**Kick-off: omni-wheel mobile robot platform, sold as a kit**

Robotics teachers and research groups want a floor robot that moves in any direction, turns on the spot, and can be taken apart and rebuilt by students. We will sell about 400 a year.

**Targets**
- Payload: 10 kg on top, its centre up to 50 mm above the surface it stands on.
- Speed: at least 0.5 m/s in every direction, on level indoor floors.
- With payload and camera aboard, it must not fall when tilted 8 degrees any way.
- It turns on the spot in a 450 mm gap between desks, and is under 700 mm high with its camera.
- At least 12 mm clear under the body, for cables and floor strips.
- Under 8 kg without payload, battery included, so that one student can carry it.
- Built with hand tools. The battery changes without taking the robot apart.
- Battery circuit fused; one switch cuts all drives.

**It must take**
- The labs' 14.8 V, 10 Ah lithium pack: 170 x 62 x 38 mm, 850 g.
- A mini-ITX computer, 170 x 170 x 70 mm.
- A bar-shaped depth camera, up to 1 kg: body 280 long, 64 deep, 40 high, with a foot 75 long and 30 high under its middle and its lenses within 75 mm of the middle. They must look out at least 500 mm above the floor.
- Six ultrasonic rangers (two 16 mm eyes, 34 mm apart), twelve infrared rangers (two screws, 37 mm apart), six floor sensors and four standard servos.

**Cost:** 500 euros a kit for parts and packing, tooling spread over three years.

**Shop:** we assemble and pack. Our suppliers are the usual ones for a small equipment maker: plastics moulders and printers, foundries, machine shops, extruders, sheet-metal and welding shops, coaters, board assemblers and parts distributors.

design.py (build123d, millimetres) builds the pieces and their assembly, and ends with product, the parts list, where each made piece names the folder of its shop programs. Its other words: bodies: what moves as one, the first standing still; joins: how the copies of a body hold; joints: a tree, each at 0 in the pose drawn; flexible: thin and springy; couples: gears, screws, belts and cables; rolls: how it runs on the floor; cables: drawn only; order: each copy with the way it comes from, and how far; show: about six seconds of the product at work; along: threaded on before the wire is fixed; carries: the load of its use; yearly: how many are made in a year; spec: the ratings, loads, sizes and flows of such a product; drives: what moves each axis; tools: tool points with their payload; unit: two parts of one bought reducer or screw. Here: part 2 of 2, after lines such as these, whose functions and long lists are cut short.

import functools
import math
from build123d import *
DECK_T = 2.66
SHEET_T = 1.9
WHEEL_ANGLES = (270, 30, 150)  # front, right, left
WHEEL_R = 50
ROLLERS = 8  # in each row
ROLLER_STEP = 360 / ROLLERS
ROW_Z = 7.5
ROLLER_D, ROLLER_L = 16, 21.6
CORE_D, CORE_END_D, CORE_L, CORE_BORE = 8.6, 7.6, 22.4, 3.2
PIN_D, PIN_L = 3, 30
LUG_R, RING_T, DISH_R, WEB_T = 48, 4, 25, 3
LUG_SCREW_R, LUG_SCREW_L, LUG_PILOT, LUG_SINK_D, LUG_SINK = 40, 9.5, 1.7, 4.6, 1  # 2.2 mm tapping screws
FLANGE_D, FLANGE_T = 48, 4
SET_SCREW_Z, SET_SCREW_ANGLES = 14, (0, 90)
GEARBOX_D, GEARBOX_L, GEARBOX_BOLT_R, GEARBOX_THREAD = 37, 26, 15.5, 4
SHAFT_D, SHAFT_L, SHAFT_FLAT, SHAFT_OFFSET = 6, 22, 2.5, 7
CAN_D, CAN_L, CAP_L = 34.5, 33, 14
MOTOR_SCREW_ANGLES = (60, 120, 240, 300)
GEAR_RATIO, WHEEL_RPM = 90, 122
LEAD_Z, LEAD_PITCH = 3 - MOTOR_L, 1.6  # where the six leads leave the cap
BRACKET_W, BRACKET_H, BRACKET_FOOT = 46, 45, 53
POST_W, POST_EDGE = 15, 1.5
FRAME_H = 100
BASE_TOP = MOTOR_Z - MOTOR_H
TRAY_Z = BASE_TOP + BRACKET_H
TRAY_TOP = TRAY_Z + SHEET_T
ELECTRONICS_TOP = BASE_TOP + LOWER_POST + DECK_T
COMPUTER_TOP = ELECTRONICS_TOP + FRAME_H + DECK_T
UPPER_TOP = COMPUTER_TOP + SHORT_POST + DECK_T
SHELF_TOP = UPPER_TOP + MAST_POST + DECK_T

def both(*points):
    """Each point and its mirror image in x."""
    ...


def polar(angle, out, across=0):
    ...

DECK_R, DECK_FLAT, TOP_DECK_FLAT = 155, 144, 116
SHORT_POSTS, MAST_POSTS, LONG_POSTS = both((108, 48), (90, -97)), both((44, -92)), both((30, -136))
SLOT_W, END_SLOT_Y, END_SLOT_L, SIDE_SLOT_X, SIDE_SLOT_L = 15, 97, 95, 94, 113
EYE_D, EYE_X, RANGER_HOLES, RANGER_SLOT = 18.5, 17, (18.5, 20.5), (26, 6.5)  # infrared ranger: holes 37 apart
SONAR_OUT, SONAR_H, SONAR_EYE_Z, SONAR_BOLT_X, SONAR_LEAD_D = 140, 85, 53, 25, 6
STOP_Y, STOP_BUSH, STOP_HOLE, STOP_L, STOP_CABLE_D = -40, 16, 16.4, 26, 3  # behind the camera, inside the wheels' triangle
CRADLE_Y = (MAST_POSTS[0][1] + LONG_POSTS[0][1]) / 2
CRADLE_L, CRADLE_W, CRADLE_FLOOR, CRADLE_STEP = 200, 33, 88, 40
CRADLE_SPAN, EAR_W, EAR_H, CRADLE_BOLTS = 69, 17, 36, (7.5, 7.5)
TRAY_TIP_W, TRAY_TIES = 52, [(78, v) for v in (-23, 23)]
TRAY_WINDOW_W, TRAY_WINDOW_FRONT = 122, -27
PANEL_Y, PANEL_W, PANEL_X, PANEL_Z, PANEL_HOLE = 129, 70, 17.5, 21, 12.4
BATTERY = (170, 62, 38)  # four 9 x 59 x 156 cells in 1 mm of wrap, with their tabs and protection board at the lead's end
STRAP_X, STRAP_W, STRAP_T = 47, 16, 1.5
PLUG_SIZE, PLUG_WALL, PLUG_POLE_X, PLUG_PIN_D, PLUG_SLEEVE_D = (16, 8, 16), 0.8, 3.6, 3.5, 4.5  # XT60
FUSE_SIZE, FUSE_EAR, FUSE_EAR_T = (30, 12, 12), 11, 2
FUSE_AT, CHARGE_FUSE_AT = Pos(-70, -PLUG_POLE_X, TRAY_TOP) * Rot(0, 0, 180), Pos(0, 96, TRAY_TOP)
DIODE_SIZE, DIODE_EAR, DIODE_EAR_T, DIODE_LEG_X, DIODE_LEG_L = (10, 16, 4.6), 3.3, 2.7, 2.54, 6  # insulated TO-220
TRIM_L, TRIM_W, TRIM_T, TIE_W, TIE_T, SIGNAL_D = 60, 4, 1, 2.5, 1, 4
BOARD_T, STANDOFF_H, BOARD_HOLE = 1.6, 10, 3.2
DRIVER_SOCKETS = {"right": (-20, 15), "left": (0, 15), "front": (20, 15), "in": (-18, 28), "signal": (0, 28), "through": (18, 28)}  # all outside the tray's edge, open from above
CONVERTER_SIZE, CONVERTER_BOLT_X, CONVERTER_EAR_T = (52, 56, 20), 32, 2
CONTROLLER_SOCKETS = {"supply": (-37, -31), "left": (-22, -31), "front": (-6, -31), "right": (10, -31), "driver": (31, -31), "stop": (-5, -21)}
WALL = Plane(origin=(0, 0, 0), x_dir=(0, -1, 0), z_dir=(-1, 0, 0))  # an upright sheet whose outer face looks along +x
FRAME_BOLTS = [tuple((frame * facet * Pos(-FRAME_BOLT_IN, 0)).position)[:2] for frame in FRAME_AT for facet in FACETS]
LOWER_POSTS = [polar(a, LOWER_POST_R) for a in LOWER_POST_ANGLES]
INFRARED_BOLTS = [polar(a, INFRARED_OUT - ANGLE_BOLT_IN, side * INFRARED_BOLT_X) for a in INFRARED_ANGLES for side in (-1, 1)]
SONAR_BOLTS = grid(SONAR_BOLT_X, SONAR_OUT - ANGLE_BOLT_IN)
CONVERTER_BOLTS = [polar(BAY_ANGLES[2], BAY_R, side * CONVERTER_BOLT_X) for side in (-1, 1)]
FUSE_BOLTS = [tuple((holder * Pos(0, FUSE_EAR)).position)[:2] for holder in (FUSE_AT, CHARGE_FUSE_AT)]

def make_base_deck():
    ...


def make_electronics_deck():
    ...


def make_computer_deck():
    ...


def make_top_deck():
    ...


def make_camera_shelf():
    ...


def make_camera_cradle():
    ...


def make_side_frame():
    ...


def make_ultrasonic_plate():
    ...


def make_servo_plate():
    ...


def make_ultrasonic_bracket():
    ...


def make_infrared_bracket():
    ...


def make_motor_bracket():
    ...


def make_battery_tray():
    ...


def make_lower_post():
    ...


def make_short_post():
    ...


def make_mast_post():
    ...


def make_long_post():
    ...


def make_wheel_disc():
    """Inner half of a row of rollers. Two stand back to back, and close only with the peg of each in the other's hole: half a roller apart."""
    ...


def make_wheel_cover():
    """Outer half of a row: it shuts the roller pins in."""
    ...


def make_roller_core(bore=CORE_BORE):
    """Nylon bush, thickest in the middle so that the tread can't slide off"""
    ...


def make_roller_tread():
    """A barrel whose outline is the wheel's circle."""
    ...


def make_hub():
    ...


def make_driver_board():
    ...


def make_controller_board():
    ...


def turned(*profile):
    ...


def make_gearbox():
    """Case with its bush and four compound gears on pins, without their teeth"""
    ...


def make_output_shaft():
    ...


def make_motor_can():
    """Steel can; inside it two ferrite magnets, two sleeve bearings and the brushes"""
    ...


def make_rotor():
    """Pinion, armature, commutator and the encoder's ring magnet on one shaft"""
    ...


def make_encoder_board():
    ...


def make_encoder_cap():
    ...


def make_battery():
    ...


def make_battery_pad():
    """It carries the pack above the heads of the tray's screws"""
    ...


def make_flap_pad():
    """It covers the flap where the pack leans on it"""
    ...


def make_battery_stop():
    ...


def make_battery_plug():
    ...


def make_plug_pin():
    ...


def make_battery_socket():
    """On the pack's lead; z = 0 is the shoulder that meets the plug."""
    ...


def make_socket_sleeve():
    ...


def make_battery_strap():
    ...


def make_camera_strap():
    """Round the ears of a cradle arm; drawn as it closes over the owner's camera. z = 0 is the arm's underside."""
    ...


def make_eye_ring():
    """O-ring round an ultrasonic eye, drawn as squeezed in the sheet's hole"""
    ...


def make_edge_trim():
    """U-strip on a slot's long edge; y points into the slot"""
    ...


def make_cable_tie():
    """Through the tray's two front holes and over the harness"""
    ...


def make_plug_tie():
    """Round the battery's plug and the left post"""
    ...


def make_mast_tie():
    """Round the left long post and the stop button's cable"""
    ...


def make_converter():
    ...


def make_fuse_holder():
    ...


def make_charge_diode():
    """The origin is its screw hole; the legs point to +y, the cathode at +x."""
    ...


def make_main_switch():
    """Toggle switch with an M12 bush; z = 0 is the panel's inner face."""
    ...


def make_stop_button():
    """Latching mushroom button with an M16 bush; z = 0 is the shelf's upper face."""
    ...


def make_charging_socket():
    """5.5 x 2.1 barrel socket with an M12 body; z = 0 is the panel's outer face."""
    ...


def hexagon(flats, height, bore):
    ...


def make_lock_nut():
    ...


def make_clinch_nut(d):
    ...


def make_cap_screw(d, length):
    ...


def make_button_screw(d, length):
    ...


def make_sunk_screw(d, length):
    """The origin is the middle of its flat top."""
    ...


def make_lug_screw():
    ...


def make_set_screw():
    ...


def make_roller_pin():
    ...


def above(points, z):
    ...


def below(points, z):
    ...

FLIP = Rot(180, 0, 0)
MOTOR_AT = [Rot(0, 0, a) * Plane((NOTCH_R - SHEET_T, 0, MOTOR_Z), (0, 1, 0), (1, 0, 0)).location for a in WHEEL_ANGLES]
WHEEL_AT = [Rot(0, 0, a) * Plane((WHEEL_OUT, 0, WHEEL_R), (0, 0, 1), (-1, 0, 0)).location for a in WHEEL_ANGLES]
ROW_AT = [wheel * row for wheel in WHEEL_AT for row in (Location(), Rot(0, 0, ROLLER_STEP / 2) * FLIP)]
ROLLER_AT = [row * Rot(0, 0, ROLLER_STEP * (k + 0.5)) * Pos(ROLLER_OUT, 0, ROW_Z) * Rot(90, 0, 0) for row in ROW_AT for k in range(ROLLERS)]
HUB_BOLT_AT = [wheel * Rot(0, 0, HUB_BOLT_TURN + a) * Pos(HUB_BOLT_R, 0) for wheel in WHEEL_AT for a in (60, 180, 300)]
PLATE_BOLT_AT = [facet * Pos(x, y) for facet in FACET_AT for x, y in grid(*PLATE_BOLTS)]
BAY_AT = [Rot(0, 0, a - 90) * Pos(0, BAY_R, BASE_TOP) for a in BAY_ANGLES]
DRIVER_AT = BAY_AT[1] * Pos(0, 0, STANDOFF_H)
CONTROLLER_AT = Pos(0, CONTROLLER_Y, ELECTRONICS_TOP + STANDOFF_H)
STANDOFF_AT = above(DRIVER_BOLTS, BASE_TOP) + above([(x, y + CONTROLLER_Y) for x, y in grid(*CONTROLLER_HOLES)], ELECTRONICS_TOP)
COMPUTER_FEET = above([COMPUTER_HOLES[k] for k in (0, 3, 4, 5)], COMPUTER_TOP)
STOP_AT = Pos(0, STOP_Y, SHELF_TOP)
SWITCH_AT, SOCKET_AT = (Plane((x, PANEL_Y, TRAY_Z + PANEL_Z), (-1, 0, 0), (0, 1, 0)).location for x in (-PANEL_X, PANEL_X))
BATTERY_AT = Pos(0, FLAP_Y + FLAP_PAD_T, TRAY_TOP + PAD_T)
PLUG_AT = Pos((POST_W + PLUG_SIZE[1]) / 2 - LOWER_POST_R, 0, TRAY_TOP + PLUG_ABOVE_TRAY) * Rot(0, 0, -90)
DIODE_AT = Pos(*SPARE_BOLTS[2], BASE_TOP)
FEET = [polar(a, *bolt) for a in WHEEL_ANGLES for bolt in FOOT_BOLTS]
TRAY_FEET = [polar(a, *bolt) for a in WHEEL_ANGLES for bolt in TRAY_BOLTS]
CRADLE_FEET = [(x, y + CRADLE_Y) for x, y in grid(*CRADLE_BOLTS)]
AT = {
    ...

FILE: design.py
    "Battery strap": above(both((STRAP_X, 0)), TRAY_Z),
    "Camera strap": above(both(((CRADLE_L - EAR_W) / 2, CRADLE_Y)), SHELF_TOP + CRADLE_STEP),
    "Stop button": [STOP_AT],
    "Stop nut": [STOP_AT * Pos(0, 0, -DECK_T) * FLIP],
    "Mast tie": [Plane((LONG_POSTS[1][0] - POST_W / 2, LONG_POSTS[1][1] + (STOP_CABLE_D + 0.1) / 2, COMPUTER_TOP + z), (0, 1, 0), (1, 0, 0)).location for z in (40, 130, 220)],
    "Edge trim": [Pos(0, -END_SLOT_Y, top - DECK_T / 2) * Rot(0, 0, a) * Pos(0, -SLOT_W / 2) for top in (ELECTRONICS_TOP, COMPUTER_TOP) for a in (0, 180)],
    "Cable tie": [Pos(0, -TRAY_TIES[0][0], TRAY_Z)],
    "Converter": BAY_AT[2:],
    "Fuse holder": [FUSE_AT],
    "Charge fuse holder": [CHARGE_FUSE_AT],
    "Charge diode": [DIODE_AT],
    "Diode screw": [DIODE_AT * Pos(0, 0, DIODE_EAR_T)],
    "Diode nut": [DIODE_AT * FLIP * Pos(0, 0, DECK_T)],
    "Main switch": [SWITCH_AT * Pos(0, 0, -SHEET_T)],
    "Charging socket": [SOCKET_AT],
    "Panel nut": [SWITCH_AT, SOCKET_AT * Pos(0, 0, -SHEET_T) * FLIP],
    "Roller pin": [roller * Pos(0, 0, -PIN_L / 2) for roller in ROLLER_AT],
    "Lug screw": [row * Rot(0, 0, ROLLER_STEP * k) * Pos(LUG_SCREW_R, 0, ROW_Z + RING_T - LUG_SINK) for row in ROW_AT for k in range(ROLLERS)],
    "Hub screw": [bolt * Pos(0, 0, WEB_T + FLANGE_T) for bolt in HUB_BOLT_AT],
    "Hub washer": [bolt * FLIP * Pos(0, 0, WEB_T) for bolt in HUB_BOLT_AT],
    "Hub nut": [bolt * FLIP * Pos(0, 0, WEB_T + 0.8) for bolt in HUB_BOLT_AT],
    "Set screw": [wheel * Rot(0, 0, a) * Pos(8 + tip, 0, SET_SCREW_Z) * Rot(0, 90, 0) for wheel in WHEEL_AT for a, tip in zip(SET_SCREW_ANGLES, (SHAFT_FLAT, SHAFT_D / 2 - 0.02))],
    "Motor screw": [motor * Pos(*polar(a, GEARBOX_BOLT_R), SHEET_T) for motor in MOTOR_AT for a in MOTOR_SCREW_ANGLES],
    "Foot nut": above(FEET, BASE_TOP + SHEET_T),
    # Button heads under the base deck; nothing hangs lower than 16.6 mm above the floor
    "Foot screw": below(FEET, BASE_TOP - DECK_T),
    "Base screw": below(LOWER_POSTS + INFRARED_BOLTS + CONVERTER_BOLTS, BASE_TOP - DECK_T),
    "Base nut": above(INFRARED_BOLTS, BASE_TOP + SHEET_T) + above(CONVERTER_BOLTS, BASE_TOP + CONVERTER_EAR_T),
    "Tray nut": below(TRAY_FEET, TRAY_Z - SHEET_T),
    "Tray screw": above(TRAY_FEET, TRAY_TOP),
    "Frame nut": above(FRAME_BOLTS, ELECTRONICS_TOP + SHEET_T) + below(FRAME_BOLTS, ELECTRONICS_TOP + FRAME_H - SHEET_T) + [bolt * FLIP * Pos(0, 0, SHEET_T) for bolt in PLATE_BOLT_AT],
    "Sunk screw": below(FRAME_BOLTS, ELECTRONICS_TOP - DECK_T),
    "Frame screw": above(FRAME_BOLTS, COMPUTER_TOP),
    "Plate screw": [bolt * Pos(0, 0, SHEET_T) for bolt in PLATE_BOLT_AT],
    "Post screw": above(LOWER_POSTS, ELECTRONICS_TOP) + below(SHORT_POSTS + LONG_POSTS, COMPUTER_TOP - DECK_T)
    + below(MAST_POSTS, UPPER_TOP - DECK_T) + above(SHORT_POSTS, UPPER_TOP) + above(MAST_POSTS + LONG_POSTS, SHELF_TOP),
    "Bracket screw": above(SONAR_BOLTS, ELECTRONICS_TOP + SHEET_T) + above(CRADLE_FEET, SHELF_TOP + SHEET_T) + above(FUSE_BOLTS, TRAY_TOP + FUSE_EAR_T),
    "Bracket nut": below(SONAR_BOLTS, ELECTRONICS_TOP - DECK_T) + below(CRADLE_FEET, SHELF_TOP - DECK_T) + below(FUSE_BOLTS, TRAY_Z),
    "Standoff": STANDOFF_AT + COMPUTER_FEET,
    "Standoff screw": [foot * FLIP * Pos(0, 0, DECK_T) for foot in STANDOFF_AT] + [foot * Pos(0, 0, STANDOFF_H + BOARD_T) for foot in STANDOFF_AT]
    + [foot * FLIP * Pos(0, 0, DECK_T) for foot in COMPUTER_FEET],
}


AT["Eye ring"] = [face * Pos(x, 0) for face in AT["Ultrasonic plate"] + [bracket * WALL.location * Pos(0, SONAR_EYE_Z) for bracket in AT["Ultrasonic bracket"]] for x in (EYE_X, -EYE_X)]


def copies(name, piece):
    return [place * piece for place in AT[name]]


if __name__ == "__main__":
    assembly = Compound(children=[
        *copies("Base deck", make_base_deck()),  # Base deck
        *copies("Electronics deck", make_electronics_deck()),  # Electronics deck
        *copies("Computer deck", make_computer_deck()),  # Computer deck
        *copies("Top deck", make_top_deck()),  # Top deck
        *copies("Camera shelf", make_camera_shelf()),  # Camera shelf
        *copies("Camera cradle", make_camera_cradle()),  # Camera cradle
        *copies("Side frame", make_side_frame()),  # Side frame
        *copies("Ultrasonic plate", make_ultrasonic_plate()),  # Ultrasonic plate
        *copies("Servo plate", make_servo_plate()),  # Servo plate
        *copies("Ultrasonic bracket", make_ultrasonic_bracket()),  # Ultrasonic bracket
        *copies("Infrared bracket", make_infrared_bracket()),  # Infrared bracket
        *copies("Motor bracket", make_motor_bracket()),  # Motor bracket
        *copies("Battery tray", make_battery_tray()),  # Battery tray
        *copies("Lower post", make_lower_post()),  # Lower post
        *copies("Short post", make_short_post()),  # Short post
        *copies("Mast post", make_mast_post()),  # Mast post
        *copies("Long post", make_long_post()),  # Long post
        *copies("Wheel disc", make_wheel_disc()),  # Wheel disc
        *copies("Wheel cover", make_wheel_cover()),  # Wheel cover
        *copies("Roller core", make_roller_core()),  # Roller core
        *copies("Roller tread", make_roller_tread()),  # Roller tread
        *copies("Hub", make_hub()),  # Hub
        *copies("Driver board", make_driver_board()),  # Driver board
        *copies("Controller board", make_controller_board()),  # Controller board
        *copies("Gearbox", make_gearbox()),  # Gearbox
        *copies("Output shaft", make_output_shaft()),  # Output shaft
        *copies("Motor can", make_motor_can()),  # Motor can
        *copies("Rotor", make_rotor()),  # Rotor
        *copies("Encoder board", make_encoder_board()),  # Encoder board
        *copies("Encoder cap", make_encoder_cap()),  # Encoder cap
        *copies("Battery", make_battery()),  # Battery
        *copies("Battery pad", make_battery_pad()),  # Battery pad
        *copies("Flap pad", make_flap_pad()),  # Flap pad
        *copies("Battery stop", make_battery_stop()),  # Battery stop
        *copies("Battery plug", make_battery_plug()),  # Battery plug
        *copies("Plug pin", make_plug_pin()),  # Plug pin
        *copies("Battery socket", make_battery_socket()),  # Battery socket
        *copies("Socket sleeve", make_socket_sleeve()),  # Socket sleeve
        *copies("Plug tie", make_plug_tie()),  # Plug tie
        *copies("Battery strap", make_battery_strap()),  # Battery strap
        *copies("Camera strap", make_camera_strap()),  # Camera strap
        *copies("Eye ring", make_eye_ring()),  # Eye ring
        *copies("Stop button", make_stop_button()),  # Stop button
        *copies("Stop nut", hexagon(20, 3, STOP_BUSH)),  # Stop nut
        *copies("Mast tie", make_mast_tie()),  # Mast tie
        *copies("Edge trim", make_edge_trim()),  # Edge trim
        *copies("Cable tie", make_cable_tie()),  # Cable tie
        *copies("Converter", make_converter()),  # Converter
        *copies("Fuse holder", make_fuse_holder()),  # Fuse holder
        *copies("Charge fuse holder", make_fuse_holder()),  # Charge fuse holder
        *copies("Charge diode", make_charge_diode()),  # Charge diode
        *copies("Diode screw", make_button_screw(3, 8)),  # Diode screw
        *copies("Diode nut", hexagon(5.5, 2.4, 3)),  # Diode nut
        *copies("Main switch", make_main_switch()),  # Main switch
        *copies("Charging socket", make_charging_socket()),  # Charging socket
        *copies("Panel nut", hexagon(14, 2.5, 12)),  # Panel nut
        *copies("Roller pin", make_roller_pin()),  # Roller pin
        *copies("Lug screw", make_lug_screw()),  # Lug screw
        *copies("Hub screw", make_cap_screw(4, 18)),  # Hub screw
        *copies("Hub washer", turned((2.15, 0), (4.5, 0), (4.5, 0.8), (2.15, 0.8))),  # Hub washer
        *copies("Hub nut", make_lock_nut()),  # Hub nut
        *copies("Set screw", make_set_screw()),  # Set screw
        *copies("Motor screw", make_button_screw(3, 5)),  # Motor screw
        *copies("Foot nut", make_clinch_nut(5)),  # Foot nut
        *copies("Foot screw", make_button_screw(5, 8)),  # Foot screw
        *copies("Base screw", make_button_screw(4, 12)),  # Base screw
        *copies("Base nut", make_lock_nut()),  # Base nut
        *copies("Tray nut", make_clinch_nut(4)),  # Tray nut
        *copies("Tray screw", make_button_screw(4, 8)),  # Tray screw
        *copies("Frame nut", make_clinch_nut(4)),  # Frame nut
        *copies("Sunk screw", make_sunk_screw(4, 8)),  # Sunk screw
        *copies("Frame screw", make_button_screw(4, 8)),  # Frame screw
        *copies("Plate screw", make_cap_screw(4, 8)),  # Plate screw
        *copies("Post screw", make_cap_screw(4, 10)),  # Post screw
        *copies("Bracket screw", make_cap_screw(4, 12)),  # Bracket screw
        *copies("Bracket nut", make_lock_nut()),  # Bracket nut
        *copies("Standoff", hexagon(5, STANDOFF_H, 3)),  # Standoff
        *copies("Standoff screw", make_button_screw(3, 6)),  # Standoff screw
    ])


# Wiring
def lead(d, colour, *corners):
    """A wire along straight runs between these corners, bent round each at 3.5 diameters."""
    points = [Vector(c) for c in corners]
    ways = [(b - a).normalized() for a, b in zip(points, points[1:])]
    through = [(points[0], ways[0])]
    for corner, before, after in zip(points[1:], ways, ways[1:]):
        half = math.radians(before.get_angle(after)) / 2
        radius = 3.5 * d
        reach = radius * math.tan(half)
        crown = (corner + (after - before) * radius * (1 / math.cos(half) - 1) / max((after - before).length, 1e-6), (before + after).normalized())
        through += [(corner - before * reach, before), crown, (corner + after * reach, after)] if reach > 0.5 else [crown]
    through.append((points[-1], ways[-1]))
    return {"d": d, "finish": f"{colour} rubber", "through": [["frame", [round(v, 2) for v in p], [round(v, 3) for v in way]] for p, way in through]}


def spot(place, x, y, z=0):
    return (place * Pos(x, y, z)).position


def pin(board, socket, along, lane):
    """The corner above a socket's pin at that height, and the pin."""
    pad = spot(board, socket[0] + along, socket[1], BOARD_T)
    return Vector(pad.X, pad.Y, lane), pad


def harness(d, x, height):
    """Forward on the tray, under the cable tie, and up through the front slot of the electronics deck."""
    return [Vector(x, TRAY_WINDOW_FRONT - 8, on_tray(d)), Vector(x, -END_SLOT_Y, on_tray(d)), Vector(x, -END_SLOT_Y, height)]


def on_tray(d):
    return TRAY_TOP + d / 2 + 0.1


MOTOR_LANE, POWER_LANE, OVER_CONTROLLER = TRAY_Z - 10.5, TRAY_Z - 4, ELECTRONICS_TOP + 42
HARNESS_X = {"supply": -15, "left": -8, "front": 0.5, "right": 6.5, "driver": 14}
XT30_POLE, VH_POLE, XH_PITCH = 2.5, 1.98, 2.5
PACK_D, MAIN_D, BRANCH_D, MOTOR_D, ENCODER_D = 3.5, 3, 2.3, 1.5, 1.2  # silicone wire, 14, 16, 18, 22 and 26 AWG


def motor_leads(motor, name, across=8, detour=()):
    wires = []
    for k, colour in enumerate(("red", "black")):
        start, out = (spot(motor, CAN_D / 2 + x, (2.5 - k) * LEAD_PITCH, LEAD_Z) for x in (-1, 7))
        wires.append(lead(MOTOR_D, colour, start, out, *[Vector(x, y, z - 2 * k) for x, y, z in detour], *pin(DRIVER_AT, DRIVER_SOCKETS[name], (2 * k - 1) * VH_POLE, MOTOR_LANE - 2 * k)))
    for k, colour in enumerate(("blue", "green", "yellow", "white")):
        start, out, foot = (spot(motor, x, (0.5 - k) * LEAD_PITCH, z) for x, z in ((CAN_D / 2 - 1, LEAD_Z), (CAN_D / 2 + 11, LEAD_Z), (across, LEAD_Z - 28)))
        shift = k - 1.5
        foot += (1.3 * shift, 0, 0)
        wires.append(lead(ENCODER_D, colour, start, out, foot, (foot.X, foot.Y, on_tray(ENCODER_D)), *harness(ENCODER_D, HARNESS_X[name] + 1.3 * shift, OVER_CONTROLLER),
                          *pin(CONTROLLER_AT, CONTROLLER_SOCKETS[name], XH_PITCH * shift, OVER_CONTROLLER)))
    return wires


def level(point, z):
    return Vector(point.X, point.Y, z)


def pole(side, z=0):
    """A contact of the battery's plug: 1 is plus."""
    return spot(PLUG_AT, side * PLUG_POLE_X, 0, z)


def fuse_end(holder, side, out=0):
    return spot(holder, side * (FUSE_SIZE[0] / 2 + out), 0, FUSE_SIZE[2] / 2)


def switch_tab(up, x=0):
    """The upper tab is the battery's side."""
    return spot(SWITCH_AT, 3 + x, 8 * up, -SHEET_T - 20)


def supply_leads():
    """Pack, plug, fuse, switch, driver, converter, controller. An XT30's plus is its pad at +x."""
    inlet = lambda side: pin(DRIVER_AT, DRIVER_SOCKETS["in"], side * XT30_POLE, POWER_LANE)
    low, middle = POWER_LANE - 12, POWER_LANE - 4
    wires = [
        lead(MAIN_D, "red", pole(1), level(pole(1), fuse_end(FUSE_AT, 1).Z), fuse_end(FUSE_AT, 1)),
        lead(MAIN_D, "red", fuse_end(FUSE_AT, -1), fuse_end(FUSE_AT, -1, 20), (-24, 14, low), (-16, 50, low), level(switch_tab(1, 23), low), switch_tab(1, 23), switch_tab(1)),
        lead(MAIN_D, "red", switch_tab(-1), switch_tab(-1, 19), level(switch_tab(-1, 19), middle - 1), (24, 14, middle), (60, -16, POWER_LANE), *inlet(1)),
        lead(MAIN_D, "black", pole(-1), level(pole(-1), POWER_LANE), (-30, 22, POWER_LANE), (26, 22, POWER_LANE), *inlet(-1)),
    ]
    for side, colour in ((1, "red"), (-1, "black")):
        start, top = spot(BATTERY_AT, -BATTERY[0] / 2, BATTERY[1] / 2 + 3 * side, BATTERY[2] - 6), 1.5 * PLUG_SIZE[2]
        wires.append(lead(PACK_D, colour, start, (pole(side).X, start.Y, start.Z), pole(side, top + 26 + 4 * side), pole(side, top)))
        end, turn = (spot(BAY_AT[2], -8 + 2 * side, -CONVERTER_SIZE[1] / 2 - y, CONVERTER_SIZE[2] / 2) for y in (0, 14))
        wires.append(lead(BRANCH_D, colour, *pin(DRIVER_AT, DRIVER_SOCKETS["through"], side * XT30_POLE, POWER_LANE)[::-1], (22, -28 - 1.5 * side, POWER_LANE - 2), (2, -20 - 1.5 * side, turn.Z + 2 * side), turn + (0, 0, 1.5 * side), end))
        outlet, foot = (spot(BAY_AT[2], 4 + 2 * side, -CONVERTER_SIZE[1] / 2 - y, CONVERTER_SIZE[2] / 2) for y in (0, 24))
        wires.append(lead(BRANCH_D, colour, outlet, foot, level(foot, on_tray(BRANCH_D)), *harness(BRANCH_D, HARNESS_X["supply"] - 1.3 * side, OVER_CONTROLLER),
                          *pin(CONTROLLER_AT, CONTROLLER_SOCKETS["supply"], -side * VH_POLE, OVER_CONTROLLER)))
    return wires


def charge_leads():
    """The socket's pin, diode, fuse, and the battery's side of the switch; its sleeve to minus. Lugs and legs are sleeved."""
    lug = lambda up, z=0: spot(SOCKET_AT, 0, 3 * up, -19 - z)
    leg = lambda side, y=0: spot(DIODE_AT, side * DIODE_LEG_X, DIODE_SIZE[1] - DIODE_EAR + DIODE_LEG_L + y, DIODE_EAR_T)
    beside, low, inlet = PANEL_W / 2 + 4, POWER_LANE - 3, fuse_end(CHARGE_FUSE_AT, 1, 24)
    outer, inner, minus = Vector(beside + 4, lug(1, 9).Y, lug(1).Z), Vector(beside, lug(-1, 9).Y, lug(-1).Z), pole(-1) - (0, 1.5, 0)
    return [
        lead(BRANCH_D, "red", lug(1), lug(1, 9), outer, level(outer, leg(-1).Z), leg(-1, 18), leg(-1)),
        lead(BRANCH_D, "red", leg(1), leg(1, 10), level(inlet, leg(1).Z + 12), inlet, fuse_end(CHARGE_FUSE_AT, 1)),
        lead(BRANCH_D, "red", fuse_end(CHARGE_FUSE_AT, -1), fuse_end(CHARGE_FUSE_AT, -1, 17), switch_tab(1, 11.5) - (0, 0, 1), switch_tab(1) - (0, 0, 1)),
        lead(BRANCH_D, "black", lug(-1), lug(-1, 9), inner, level(inner, low), (0, 40, low + 2), (-28, 16, low), level(minus, low), minus),
    ]


def signal_cable():
    x, high = HARNESS_X["driver"], OVER_CONTROLLER + 6
    return lead(SIGNAL_D, "white", *pin(DRIVER_AT, DRIVER_SOCKETS["signal"], 0, TRAY_TOP + 20)[::-1], (x, 2 * TRAY_WINDOW_FRONT, on_tray(SIGNAL_D)), *harness(SIGNAL_D, x, high)[1:],
                *pin(CONTROLLER_AT, CONTROLLER_SOCKETS["driver"], 0, high))


def stop_cable():
    """The stop loop's two-core cable: through the computer deck's slot, low under the computer's plugs, and up the left long post to the button."""
    high, low, end = ELECTRONICS_TOP + 70, COMPUTER_TOP + 7, spot(STOP_AT, 0, 0, -STOP_L)
    x, y = LONG_POSTS[1][0], LONG_POSTS[1][1] + (POST_W + STOP_CABLE_D) / 2 + 0.1
    return lead(STOP_CABLE_D, "black", *pin(CONTROLLER_AT, CONTROLLER_SOCKETS["stop"], 0, high)[::-1], (-20, -END_SLOT_Y, high), (-20, -END_SLOT_Y, low),
                (x, y, low), (x, y, end.Z - 17), level(end, end.Z - 17), end)


# Assembly
WHEELS = ("front wheel", "right wheel", "left wheel")
MOTOR_PARTS = ("Gearbox", "Output shaft", "Motor can", "Rotor", "Encoder board", "Encoder cap")
UP = [0, 0, 1]


def named(name, numbers=None):
    return [f"{name}-{k + 1}" for k in (range(len(AT[name])) if numbers is None else numbers)]


def share(k, count):
    return range(k * count, (k + 1) * count)


def axis_of(place, sign=1):
    return [round(sign * v, 6) + 0 for v in Plane(place).z_dir]


def put(names, way=UP, travel=30):
    return {"put": names, "from": way, "travel": travel}


def along_axis(name, numbers=None, travel=25):
    """Screws, nuts and plates go in along their own axes: one step for each direction."""
    steps = {}
    for k in range(len(AT[name])) if numbers is None else numbers:
        steps.setdefault(tuple(axis_of(AT[name][k])), []).append(f"{name}-{k + 1}")
    return [put(names, list(way), travel) for way, names in steps.items()]


def group(name, steps, way=UP, travel=60):
    return [{"group": name, "steps": steps}, put([f"@{name}"], way, travel)]


def row_steps(row):
    way, steps = axis_of(ROW_AT[row]), [{"put": named("Wheel disc", [row])}]
    for k in share(row, ROLLERS):
        roller = [{"put": named("Roller core", [k])}, put(named("Roller tread", [k]), axis_of(ROLLER_AT[k]), CORE_L + 5), *along_axis("Roller pin", [k], PIN_L + 5)]
        steps += group(f"roller {k + 1}", roller, way, 20)
    return [*steps, put(named("Wheel cover", [row]), way, 20), *along_axis("Lug screw", share(row, ROLLERS), 15)]


def wheel_steps(k):
    inward, bolts = axis_of(WHEEL_AT[k]), share(k, 3)
    return [*row_steps(2 * k), *group(f"outer row {k + 1}", row_steps(2 * k + 1), axis_of(WHEEL_AT[k], -1), 30), put(named("Hub", [k]), inward, 25),
            *along_axis("Hub screw", bolts, 35), *along_axis("Hub washer", bolts), *along_axis("Hub nut", bolts)]


def drive_steps(k):
    inward, outward = axis_of(MOTOR_AT[k], -1), axis_of(MOTOR_AT[k])
    nuts = [{"put": named(name, share(k, count)), "path": [[0, 0, lift], [BRACKET_FOOT * v for v in inward]]} for name, count, lift in (("Foot nut", 4, 12), ("Tray nut", 2, -12))]
    drive = [{"put": named("Motor bracket", [k])}, *nuts,
             put([f"{part}-{k + 1}" for part in MOTOR_PARTS], inward, 85), *along_axis("Motor screw", share(k, 4))]
    return [*group(f"drive {k + 1}", drive), *along_axis("Foot screw", share(k, 4)), *group(WHEELS[k], wheel_steps(k), outward, 50), *along_axis("Set screw", share(k, 2), 12)]


def board_steps(board, numbers):
    count = len(STANDOFF_AT)
    return [put(named("Standoff", numbers)), *along_axis("Standoff screw", numbers), put(board), *along_axis("Standoff screw", [count + k for k in numbers])]


def bolted(numbers):
    return [*along_axis("Bracket screw", numbers), *along_axis("Bracket nut", numbers)]


def frame_nuts(k):
    return [*share(k, 3), *share(k + 2, 3), *share(k + 1, 12)]


def frame_steps(k):
    return [{"put": named("Side frame", [k])}, *along_axis("Frame nut", frame_nuts(k), 6), *along_axis("Ultrasonic plate", share(k, 2)), *along_axis("Eye ring", share(k, 4)), *along_axis("Servo plate", [k]), *along_axis("Plate screw", share(k, 12))]


def base_bolted(numbers):
    return [*along_axis("Base screw", [len(LOWER_POSTS) + k for k in numbers]), *along_axis("Base nut", numbers)]


def order():
    tray = [{"put": ["Battery tray-1"]}, put(["Main switch-1"], [0, -1, 0], 30), put(["Charging socket-1"], [0, 1, 0], 25), *along_axis("Panel nut"), put(["Fuse holder-1", "Charge fuse holder-1"]), *bolted(range(8, 10)),
            put(["Battery pad-1", *named("Battery stop")]), put(["Flap pad-1"], [0, 1, 0], 20)]
    trims = [{"put": [name], "path": [[0, side * TRIM_W, 0], [0, 0, 20]]} for name, side in zip(named("Edge trim"), (1, -1, 1, -1))]
    over_wheel = (2 * WHEEL_R + ELECTRONICS_TOP - DECK_T - BATTERY[2]) / 2 - BATTERY_AT.position.Z  # midway in the 42 mm between the tread and the deck above it
    electronics = [{"put": ["Electronics deck-1"]}, *trims[:2], *board_steps(["Controller board-1"], share(1, 4)), put(named("Ultrasonic bracket")), *bolted(range(4)), *along_axis("Eye ring", range(8, 12)),
                   *group("right frame", frame_steps(0)), *group("left frame", frame_steps(1)), *along_axis("Sunk screw")]
    computer = [{"put": ["Computer deck-1"]}, *trims[2:], put(named("Standoff", range(8, 12))), *along_axis("Standoff screw", range(16, 20)),
                put(named("Short post") + named("Long post")), *along_axis("Post screw", range(6, 12))]
    top = [{"put": ["Top deck-1"]}, put(named("Mast post")), *along_axis("Post screw", range(12, 14))]
    camera = [{"put": ["Camera shelf-1"]}, put(["Camera cradle-1"]), *bolted(range(4, 8)), put(["Stop button-1"], UP, 40), *along_axis("Stop nut", travel=40)]
    return [
        {"put": ["Base deck-1"]}, put(["Charge diode-1"]), *along_axis("Diode screw"), *along_axis("Diode nut"), *drive_steps(0), *drive_steps(1), *drive_steps(2),
        *board_steps(named("Driver board"), range(4)), put(["Converter-1"]), *base_bolted(range(12, 14)), put(named("Infrared bracket")), *base_bolted(range(12)),
        *group("tray", tray), *along_axis("Tray screw"), {"put": ["Cable tie-1"], "in_place": "tied"},
        put(named("Lower post")), *along_axis("Base screw", range(len(LOWER_POSTS))), put(["Battery plug-1", *named("Plug pin")]), {"put": ["Plug tie-1"], "in_place": "tied"},
        *group("electronics level", electronics), *along_axis("Post screw", range(6)),
        *group("computer level", computer), *along_axis("Frame screw"),
        *group("top level", top), *along_axis("Post screw", range(14, 18)),
        *group("camera mount", camera), *along_axis("Post screw", range(18, 22)),
        {"put": named("Mast tie"), "in_place": "tied"}, {"put": named("Camera strap"), "in_place": "tied"},
        {"put": ["Battery-1"], "path": [[0, 0, over_wheel], [DECK_R + BATTERY[0] / 2, 0, 0]]}, {"put": named("Battery strap"), "in_place": "tied"},
        {"put": ["Battery socket-1", *named("Socket sleeve")], "path": [[0, 0, 12], [0, -25, 0], [-60, 0, 0]]},
    ]


def wheel_body(k):
    counts = {"Wheel disc": 2, "Wheel cover": 2, "Hub": 1, "Output shaft": 1, "Roller pin": 2 * ROLLERS, "Lug screw": 2 * ROLLERS, "Hub screw": 3, "Hub washer": 3, "Hub nut": 3, "Set screw": 2}
    return [copy for name, count in counts.items() for copy in named(name, share(k, count))]


def hinge(name, on, place):
    return {"name": name, "type": "hinge", "on": on, "moves": name, "at": list(place.position), "axis": axis_of(place)}


def made(name, material, finish):
    return {name: {"folder": name.lower().replace(" ", "_"), "material": material, "finish": finish}}


def thread(male, d, pitch, start, end):
    return {"male": male, "d": d, "pitch": pitch, "from": list(start), "to": list(end)}


def drive_to(x):
    """Sideways travel: the front wheel rolls, and the rear wheels turn at half its speed while their rollers take the rest."""
    share_of_slip = math.degrees(x * math.cos(math.radians(WHEEL_ANGLES[1])) / (ROLLERS * ROLLER_D))
    rollers = {f"roller {k + 1}": round(share_of_slip * (1 if (k // ROLLERS + wheel) % 2 else -1)) for wheel in (1, 2) for k in share(wheel, 2 * ROLLERS)}
    return {"roll": x, **rollers}


ORANGE, BLACK = "#f8873f paint", "#272b30 paint"
GEARMOTOR = "DC motor 12 V 7 A stall with 37 mm spur gearbox 90:1, 122 rpm, and Hall encoder"

product = {
    "name": "HCR omni-wheel mobile robot platform",
    "yearly": 400,
    "pieces": {
        **{n: p for name in ("Base deck", "Electronics deck", "Computer deck", "Top deck", "Camera shelf") for n, p in made(name, "aluminium 6061-T6", ORANGE).items()},
        **{n: p for name in ("Camera cradle", "Ultrasonic plate", "Servo plate", "Ultrasonic bracket", "Infrared bracket") for n, p in made(name, "aluminium 5052-H32", ORANGE).items()},
        **{n: p for name in ("Lower post", "Short post", "Mast post", "Long post") for n, p in made(name, "aluminium 6061-T6", BLACK).items()},
        **made("Side frame", "aluminium 5052-H32", BLACK),
        **made("Battery tray", "aluminium 5052-H32", BLACK),
        **made("Motor bracket", "steel DC01", BLACK),
        **made("Wheel disc", "PA6-GF30", "#8f9492 plastic"),
        **made("Wheel cover", "PA6-GF30", "#8f9492 plastic"),
        **made("Roller core", "PA6", "black plastic"),
        **made("Roller tread", "TPU", "#25282c plastic"),
        **made("Hub", "aluminium 6061-T6", "aluminium"),
        **made("Driver board", "FR4", "black plastic"),
        **made("Controller board", "FR4", "black plastic"),
        "Gearbox": {"bought": GEARMOTOR, "material": "steel", "finish": "zinc steel", "grams": 72,
                    "threads": [thread(False, 3, 0.5, (*polar(a, GEARBOX_BOLT_R), 0), (*polar(a, GEARBOX_BOLT_R), -GEARBOX_THREAD)) for a in range(0, 360, 60)]},
        "Output shaft": {"bought": GEARMOTOR, "material": "steel", "finish": "steel", "grams": 15},
        "Motor can": {"bought": GEARMOTOR, "material": "steel", "finish": "#c4c8cb paint", "grams": 66},
        "Rotor": {"bought": GEARMOTOR, "material": "steel", "finish": "copper", "grams": 45},
        "Encoder board": {"bought": GEARMOTOR, "material": "FR4", "finish": "green plastic", "grams": 3},
        "Encoder cap": {"bought": GEARMOTOR, "material": "ABS", "finish": "black plastic", "grams": 4},
        "Battery": {"bought": "lithium polymer battery pack 14.8 V 10 Ah 30 A with protection board, balancer, thermistor and leads", "finish": "#2b2f3a plastic", "grams": 850},
        "Battery pad": {"bought": "self-adhesive foam pad 4 mm", "material": "foam", "finish": "black foam", "grams": 4},
        "Flap pad": {"bought": "self-adhesive foam pad 1 mm", "material": "foam", "finish": "black foam", "grams": 0.4},
        "Battery stop": {"bought": "self-adhesive foam block 10 x 30 x 18", "material": "foam", "finish": "black foam", "grams": 0.6},
        "Battery plug": {"bought": "XT60 plug 60 A", "material": "PA6", "finish": "yellow plastic", "grams": 2},
        "Plug pin": {"bought": "XT60 plug 60 A", "material": "brass", "finish": "brass", "grams": 1},
        "Battery socket": {"bought": "XT60 socket 60 A", "material": "PA6", "finish": "yellow plastic", "grams": 1.5},
        "Socket sleeve": {"bought": "XT60 socket 60 A", "material": "brass", "finish": "brass", "grams": 1},
        "Plug tie": {"bought": "cable tie 2.5 x 150", "material": "PA6", "finish": "black plastic", "grams": 0.4, "flexible": True},
        "Battery strap": {"bought": "hook-and-loop strap 16 x 260", "material": "fabric", "finish": "black fabric", "grams": 3},
        "Camera strap": {"bought": "hook-and-loop strap 16 x 260", "material": "fabric", "finish": "black fabric", "grams": 3},
        "Eye ring": {"bought": "O-ring 16 x 1.5, NBR", "finish": "black rubber", "grams": 0.1},
        "Stop button": {"bought": "latching mushroom stop button, one opening contact, M16 bush", "finish": "#c4231f plastic", "grams": 20, "threads": [thread(True, 16, 1, (0, 0, 0), (0, 0, -20))]},
        "Stop nut": {"bought": "panel nut M16 x 1", "material": "brass", "finish": "chrome", "grams": 4, "threads": [thread(False, 16, 1, (0, 0, 0), (0, 0, 3))]},
        "Mast tie": {"bought": "cable tie 2.5 x 150", "material": "PA6", "finish": "black plastic", "grams": 0.4, "flexible": True},
        "Edge trim": {"bought": "clip-on grommet strip for 2.5 to 3 mm sheet, cut 60 long", "material": "HDPE", "finish": "black plastic", "grams": 0.7},
        "Cable tie": {"bought": "cable tie 2.5 x 150", "material": "PA6", "finish": "black plastic", "grams": 0.4, "flexible": True},
        "Converter": {"bought": "potted DC-DC converter 9-18 V to 12 V 6 A 72 W", "material": "aluminium", "finish": "aluminium", "grams": 110},
        "Fuse holder": {"bought": "fuse holder with 15 A blade fuse", "material": "PA6", "finish": "black plastic", "grams": 10},
        "Charge fuse holder": {"bought": "fuse holder with 5 A blade fuse", "material": "PA6", "finish": "black plastic", "grams": 10},
        "Charge diode": {"bought": "Schottky diode MBRF1045, 45 V 10 A, insulated TO-220", "finish": "black plastic", "grams": 2},
        "Main switch": {"bought": "toggle switch 24 V 25 A, M12 bush", "finish": "chrome", "grams": 22, "threads": [thread(True, 12, 0.75, (0, 0, 0), (0, 0, 9))]},
        "Charging socket": {"bought": "DC socket 5.5 x 2.1, 5 A, M12", "finish": "black plastic", "grams": 4, "threads": [thread(True, 12, 0.75, (0, 0, 0), (0, 0, -14))]},
        "Panel nut": {"bought": "panel nut M12 x 0.75", "material": "brass", "finish": "chrome", "grams": 1, "threads": [thread(False, 12, 0.75, (0, 0, 0), (0, 0, 2.5))]},
        "Standoff": {"bought": "brass hexagon spacer M3 x 10", "material": "brass", "finish": "brass", "grams": 1.2, "threads": [thread(False, 3, 0.5, (0, 0, 0), (0, 0, STANDOFF_H))]},
        "Sunk screw": {"bought": "countersunk socket screw DIN 7991 M4 x 8", "material": "stainless steel 304", "finish": "stainless steel", "grams": 1, "threads": [thread(True, 4, 0.7, (0, 0, -2), (0, 0, -8))]},
        **{name: {"bought": size, "material": "stainless steel 304", "finish": "stainless steel"} for name, size in {
            "Roller pin": "ISO2338 3x30", "Lug screw": "TAPPING 2.2x9.5", "Hub screw": "ISO4762 M4x18", "Hub washer": "ISO7089 M4", "Hub nut": "ISO10511 M4", "Set screw": "ISO4026 M4x8",
            "Motor screw": "ISO7380 M3x5", "Foot nut": "CLINCH M5", "Foot screw": "ISO7380 M5x8", "Tray nut": "CLINCH M4", "Tray screw": "ISO7380 M4x8", "Frame nut": "CLINCH M4",
            "Base screw": "ISO7380 M4x12", "Base nut": "ISO10511 M4", "Diode screw": "ISO7380 M3x8", "Diode nut": "ISO4032 M3",
            "Frame screw": "ISO7380 M4x8", "Plate screw": "ISO4762 M4x8", "Post screw": "ISO4762 M4x10", "Bracket screw": "ISO4762 M4x12", "Bracket nut": "ISO10511 M4", "Standoff screw": "ISO7380 M3x6"}.items()},
    },
    "bodies": {
        "frame": ["Base deck-1"],
        **{wheel: wheel_body(k) for k, wheel in enumerate(WHEELS)},
        **{f"rotor {k + 1}": named("Rotor", [k]) for k in range(3)},
        **{f"roller {k + 1}": named("Roller core", [k]) + named("Roller tread", [k]) for k in range(len(ROLLER_AT))},
    },
    # Screws without a lock nut go into their metal threads with medium thread locker, which is not listed as a join
    "joins": [
        *[[tread, core, "overmould"] for tread, core in zip(named("Roller tread"), named("Roller core"))],
        # Self-clinching nuts: the sheet flows into a groove of the shank, which is drawn plain
        *[[nut, f"Motor bracket-{k + 1}", "press"] for k in range(3) for nut in named("Foot nut", share(k, 4)) + named("Tray nut", share(k, 2))],
        *[[nut, f"Side frame-{k + 1}", "press"] for k in range(2) for nut in named("Frame nut", frame_nuts(k))],
        *[[strap, held, "tie"] for strap in named("Battery strap") for held in ("Battery-1", "Battery tray-1")],  # closed by hook and loop, not knotted
        *[[male, sleeve, "press"] for male, sleeve in zip(named("Plug pin"), named("Socket sleeve"))],  # sprung contacts that pull out by hand
        *[["Plug tie-1", held, "tie"] for held in ("Battery plug-1", "Lower post-4")],
        *[[pad, "Battery tray-1", "glue"] for pad in ("Battery pad-1", "Flap pad-1", *named("Battery stop"))],
        *[[trim, deck, "clamp"] for trim, deck in zip(named("Edge trim"), 2 * ["Electronics deck-1"] + 2 * ["Computer deck-1"])],
        *[[ring, (named("Ultrasonic plate") + named("Ultrasonic bracket"))[k // 2], "press"] for k, ring in enumerate(named("Eye ring"))],
        *[[strap, "Camera cradle-1", "tie"] for strap in named("Camera strap")],
        *[[tie, "Long post-2", "tie"] for tie in named("Mast tie")],
    ],
    "joints": [
        *[hinge(wheel, "frame", WHEEL_AT[k]) for k, wheel in enumerate(WHEELS)],
        *[hinge(f"rotor {k + 1}", "frame", motor * FLIP) for k, motor in enumerate(MOTOR_AT)],
        *[hinge(f"roller {k + 1}", WHEELS[k // (2 * ROLLERS)], roller) for k, roller in enumerate(ROLLER_AT)],
    ],
    "couples": [{"follows": f"rotor {k + 1}", "drive": wheel, "ratio": -GEAR_RATIO, "between": [f"Rotor-{k + 1}", f"Output shaft-{k + 1}"], "unit": True} for k, wheel in enumerate(WHEELS)],
    # The driver holds each motor to 2 A (rated), driving, braking or stalled, and to 3.3 A (peak) for 2 s on a sill; on a bare 12 V it would stall at 7 A and 3.7 N m.
    # The current limit alone doesn't keep a loaded robot upright when it brakes: a ramp locked in the controller keeps it to 1.5 m/s2.
    "drives": [{"joint": wheel, "by": [f"Motor can-{k + 1}", f"Rotor-{k + 1}"], "rated": 0.9, "peak": 1.6, "speed": 6 * WHEEL_RPM} for k, wheel in enumerate(WHEELS)],
    # 10 kg in the middle of the top deck. With a camera of 1 kg in the cradle of an otherwise empty robot, it stands to 14 degrees.
    "tools": [{"on": "Top deck-1", "at": [0, 0, UPPER_TOP], "payload_kg": 10}],
    "carries": [{"on": ["Top deck-1"], "newtons": 100}],
    "rolls": {"along": [1, 0, 0], "wheels": [[wheel, *named("Roller tread", share(k, 2 * ROLLERS))] for k, wheel in enumerate(WHEELS)]},
    # Rails
    #   14.8 V (16.8 V full), 11.4 A with all motors stalled and the converter at full load, 15 A for 2 s: battery, XT60, 15 A fuse, main switch, driver, on to the converter.
    #   12 V, 6 A: converter to the controller, which has outlets for the computer (3 A) and the camera (1 A); their leads rise through the computer deck's front slot.
    #   5 V from the controller: 1.5 A for rangers and floor sensors, twice 1.5 A for two servos each, and 0.1 A from its module for the encoders and the logic.
    #   Charging socket, 16.8 V and 5 A at most: through a diode, which keeps its pin dead and blocks a reversed charger, and a 5 A fuse to the switch's battery side.
    # Motors: each on the driver's channel of its name, pulsed to 12 V by the controller; the current limit holds at any duty.
    # Encoders: four leads each, to the controller's XH sockets. Driver: one white eight-core cable from the controller.
    # Free on the controller, for the owner: USB to the computer, RS485 for six ultrasonic rangers, 18 inputs for infrared and floor sensors, 4 servo outputs.
    # There are no brakes: the bridges slow the motors into the battery, within their current limit.
    # The main switch cuts all drives. So do the controller's watchdog and its stop loop, which the button on the camera shelf opens.
    # At the boards the leads end in keyed plugs (XT30 supply, VH motor and 12 V, XH signal); they are drawn to their pads without the plugs' housings
    "cables": [
        *supply_leads(),
        *charge_leads(),
        *motor_leads(MOTOR_AT[0], "front", HARNESS_X["front"]),
        *motor_leads(MOTOR_AT[1], "right", detour=[(16, 32, MOTOR_LANE - 6), (28, 4, MOTOR_LANE - 4)]),
        *motor_leads(MOTOR_AT[2], "left", detour=[(-36, -3, MOTOR_LANE - 8), (10, -5, MOTOR_LANE - 6)]),
        signal_cable(),
        stop_cable(),
    ],
    "order": order(),
    "show": [{"move": drive_to(400), "seconds": 1.5}, {"move": drive_to(-400), "seconds": 3}, {"move": drive_to(0), "seconds": 1.5}],
    "spec": {"size": [310, 310, 616], "grams": 6900, "volts": 14.8},
}
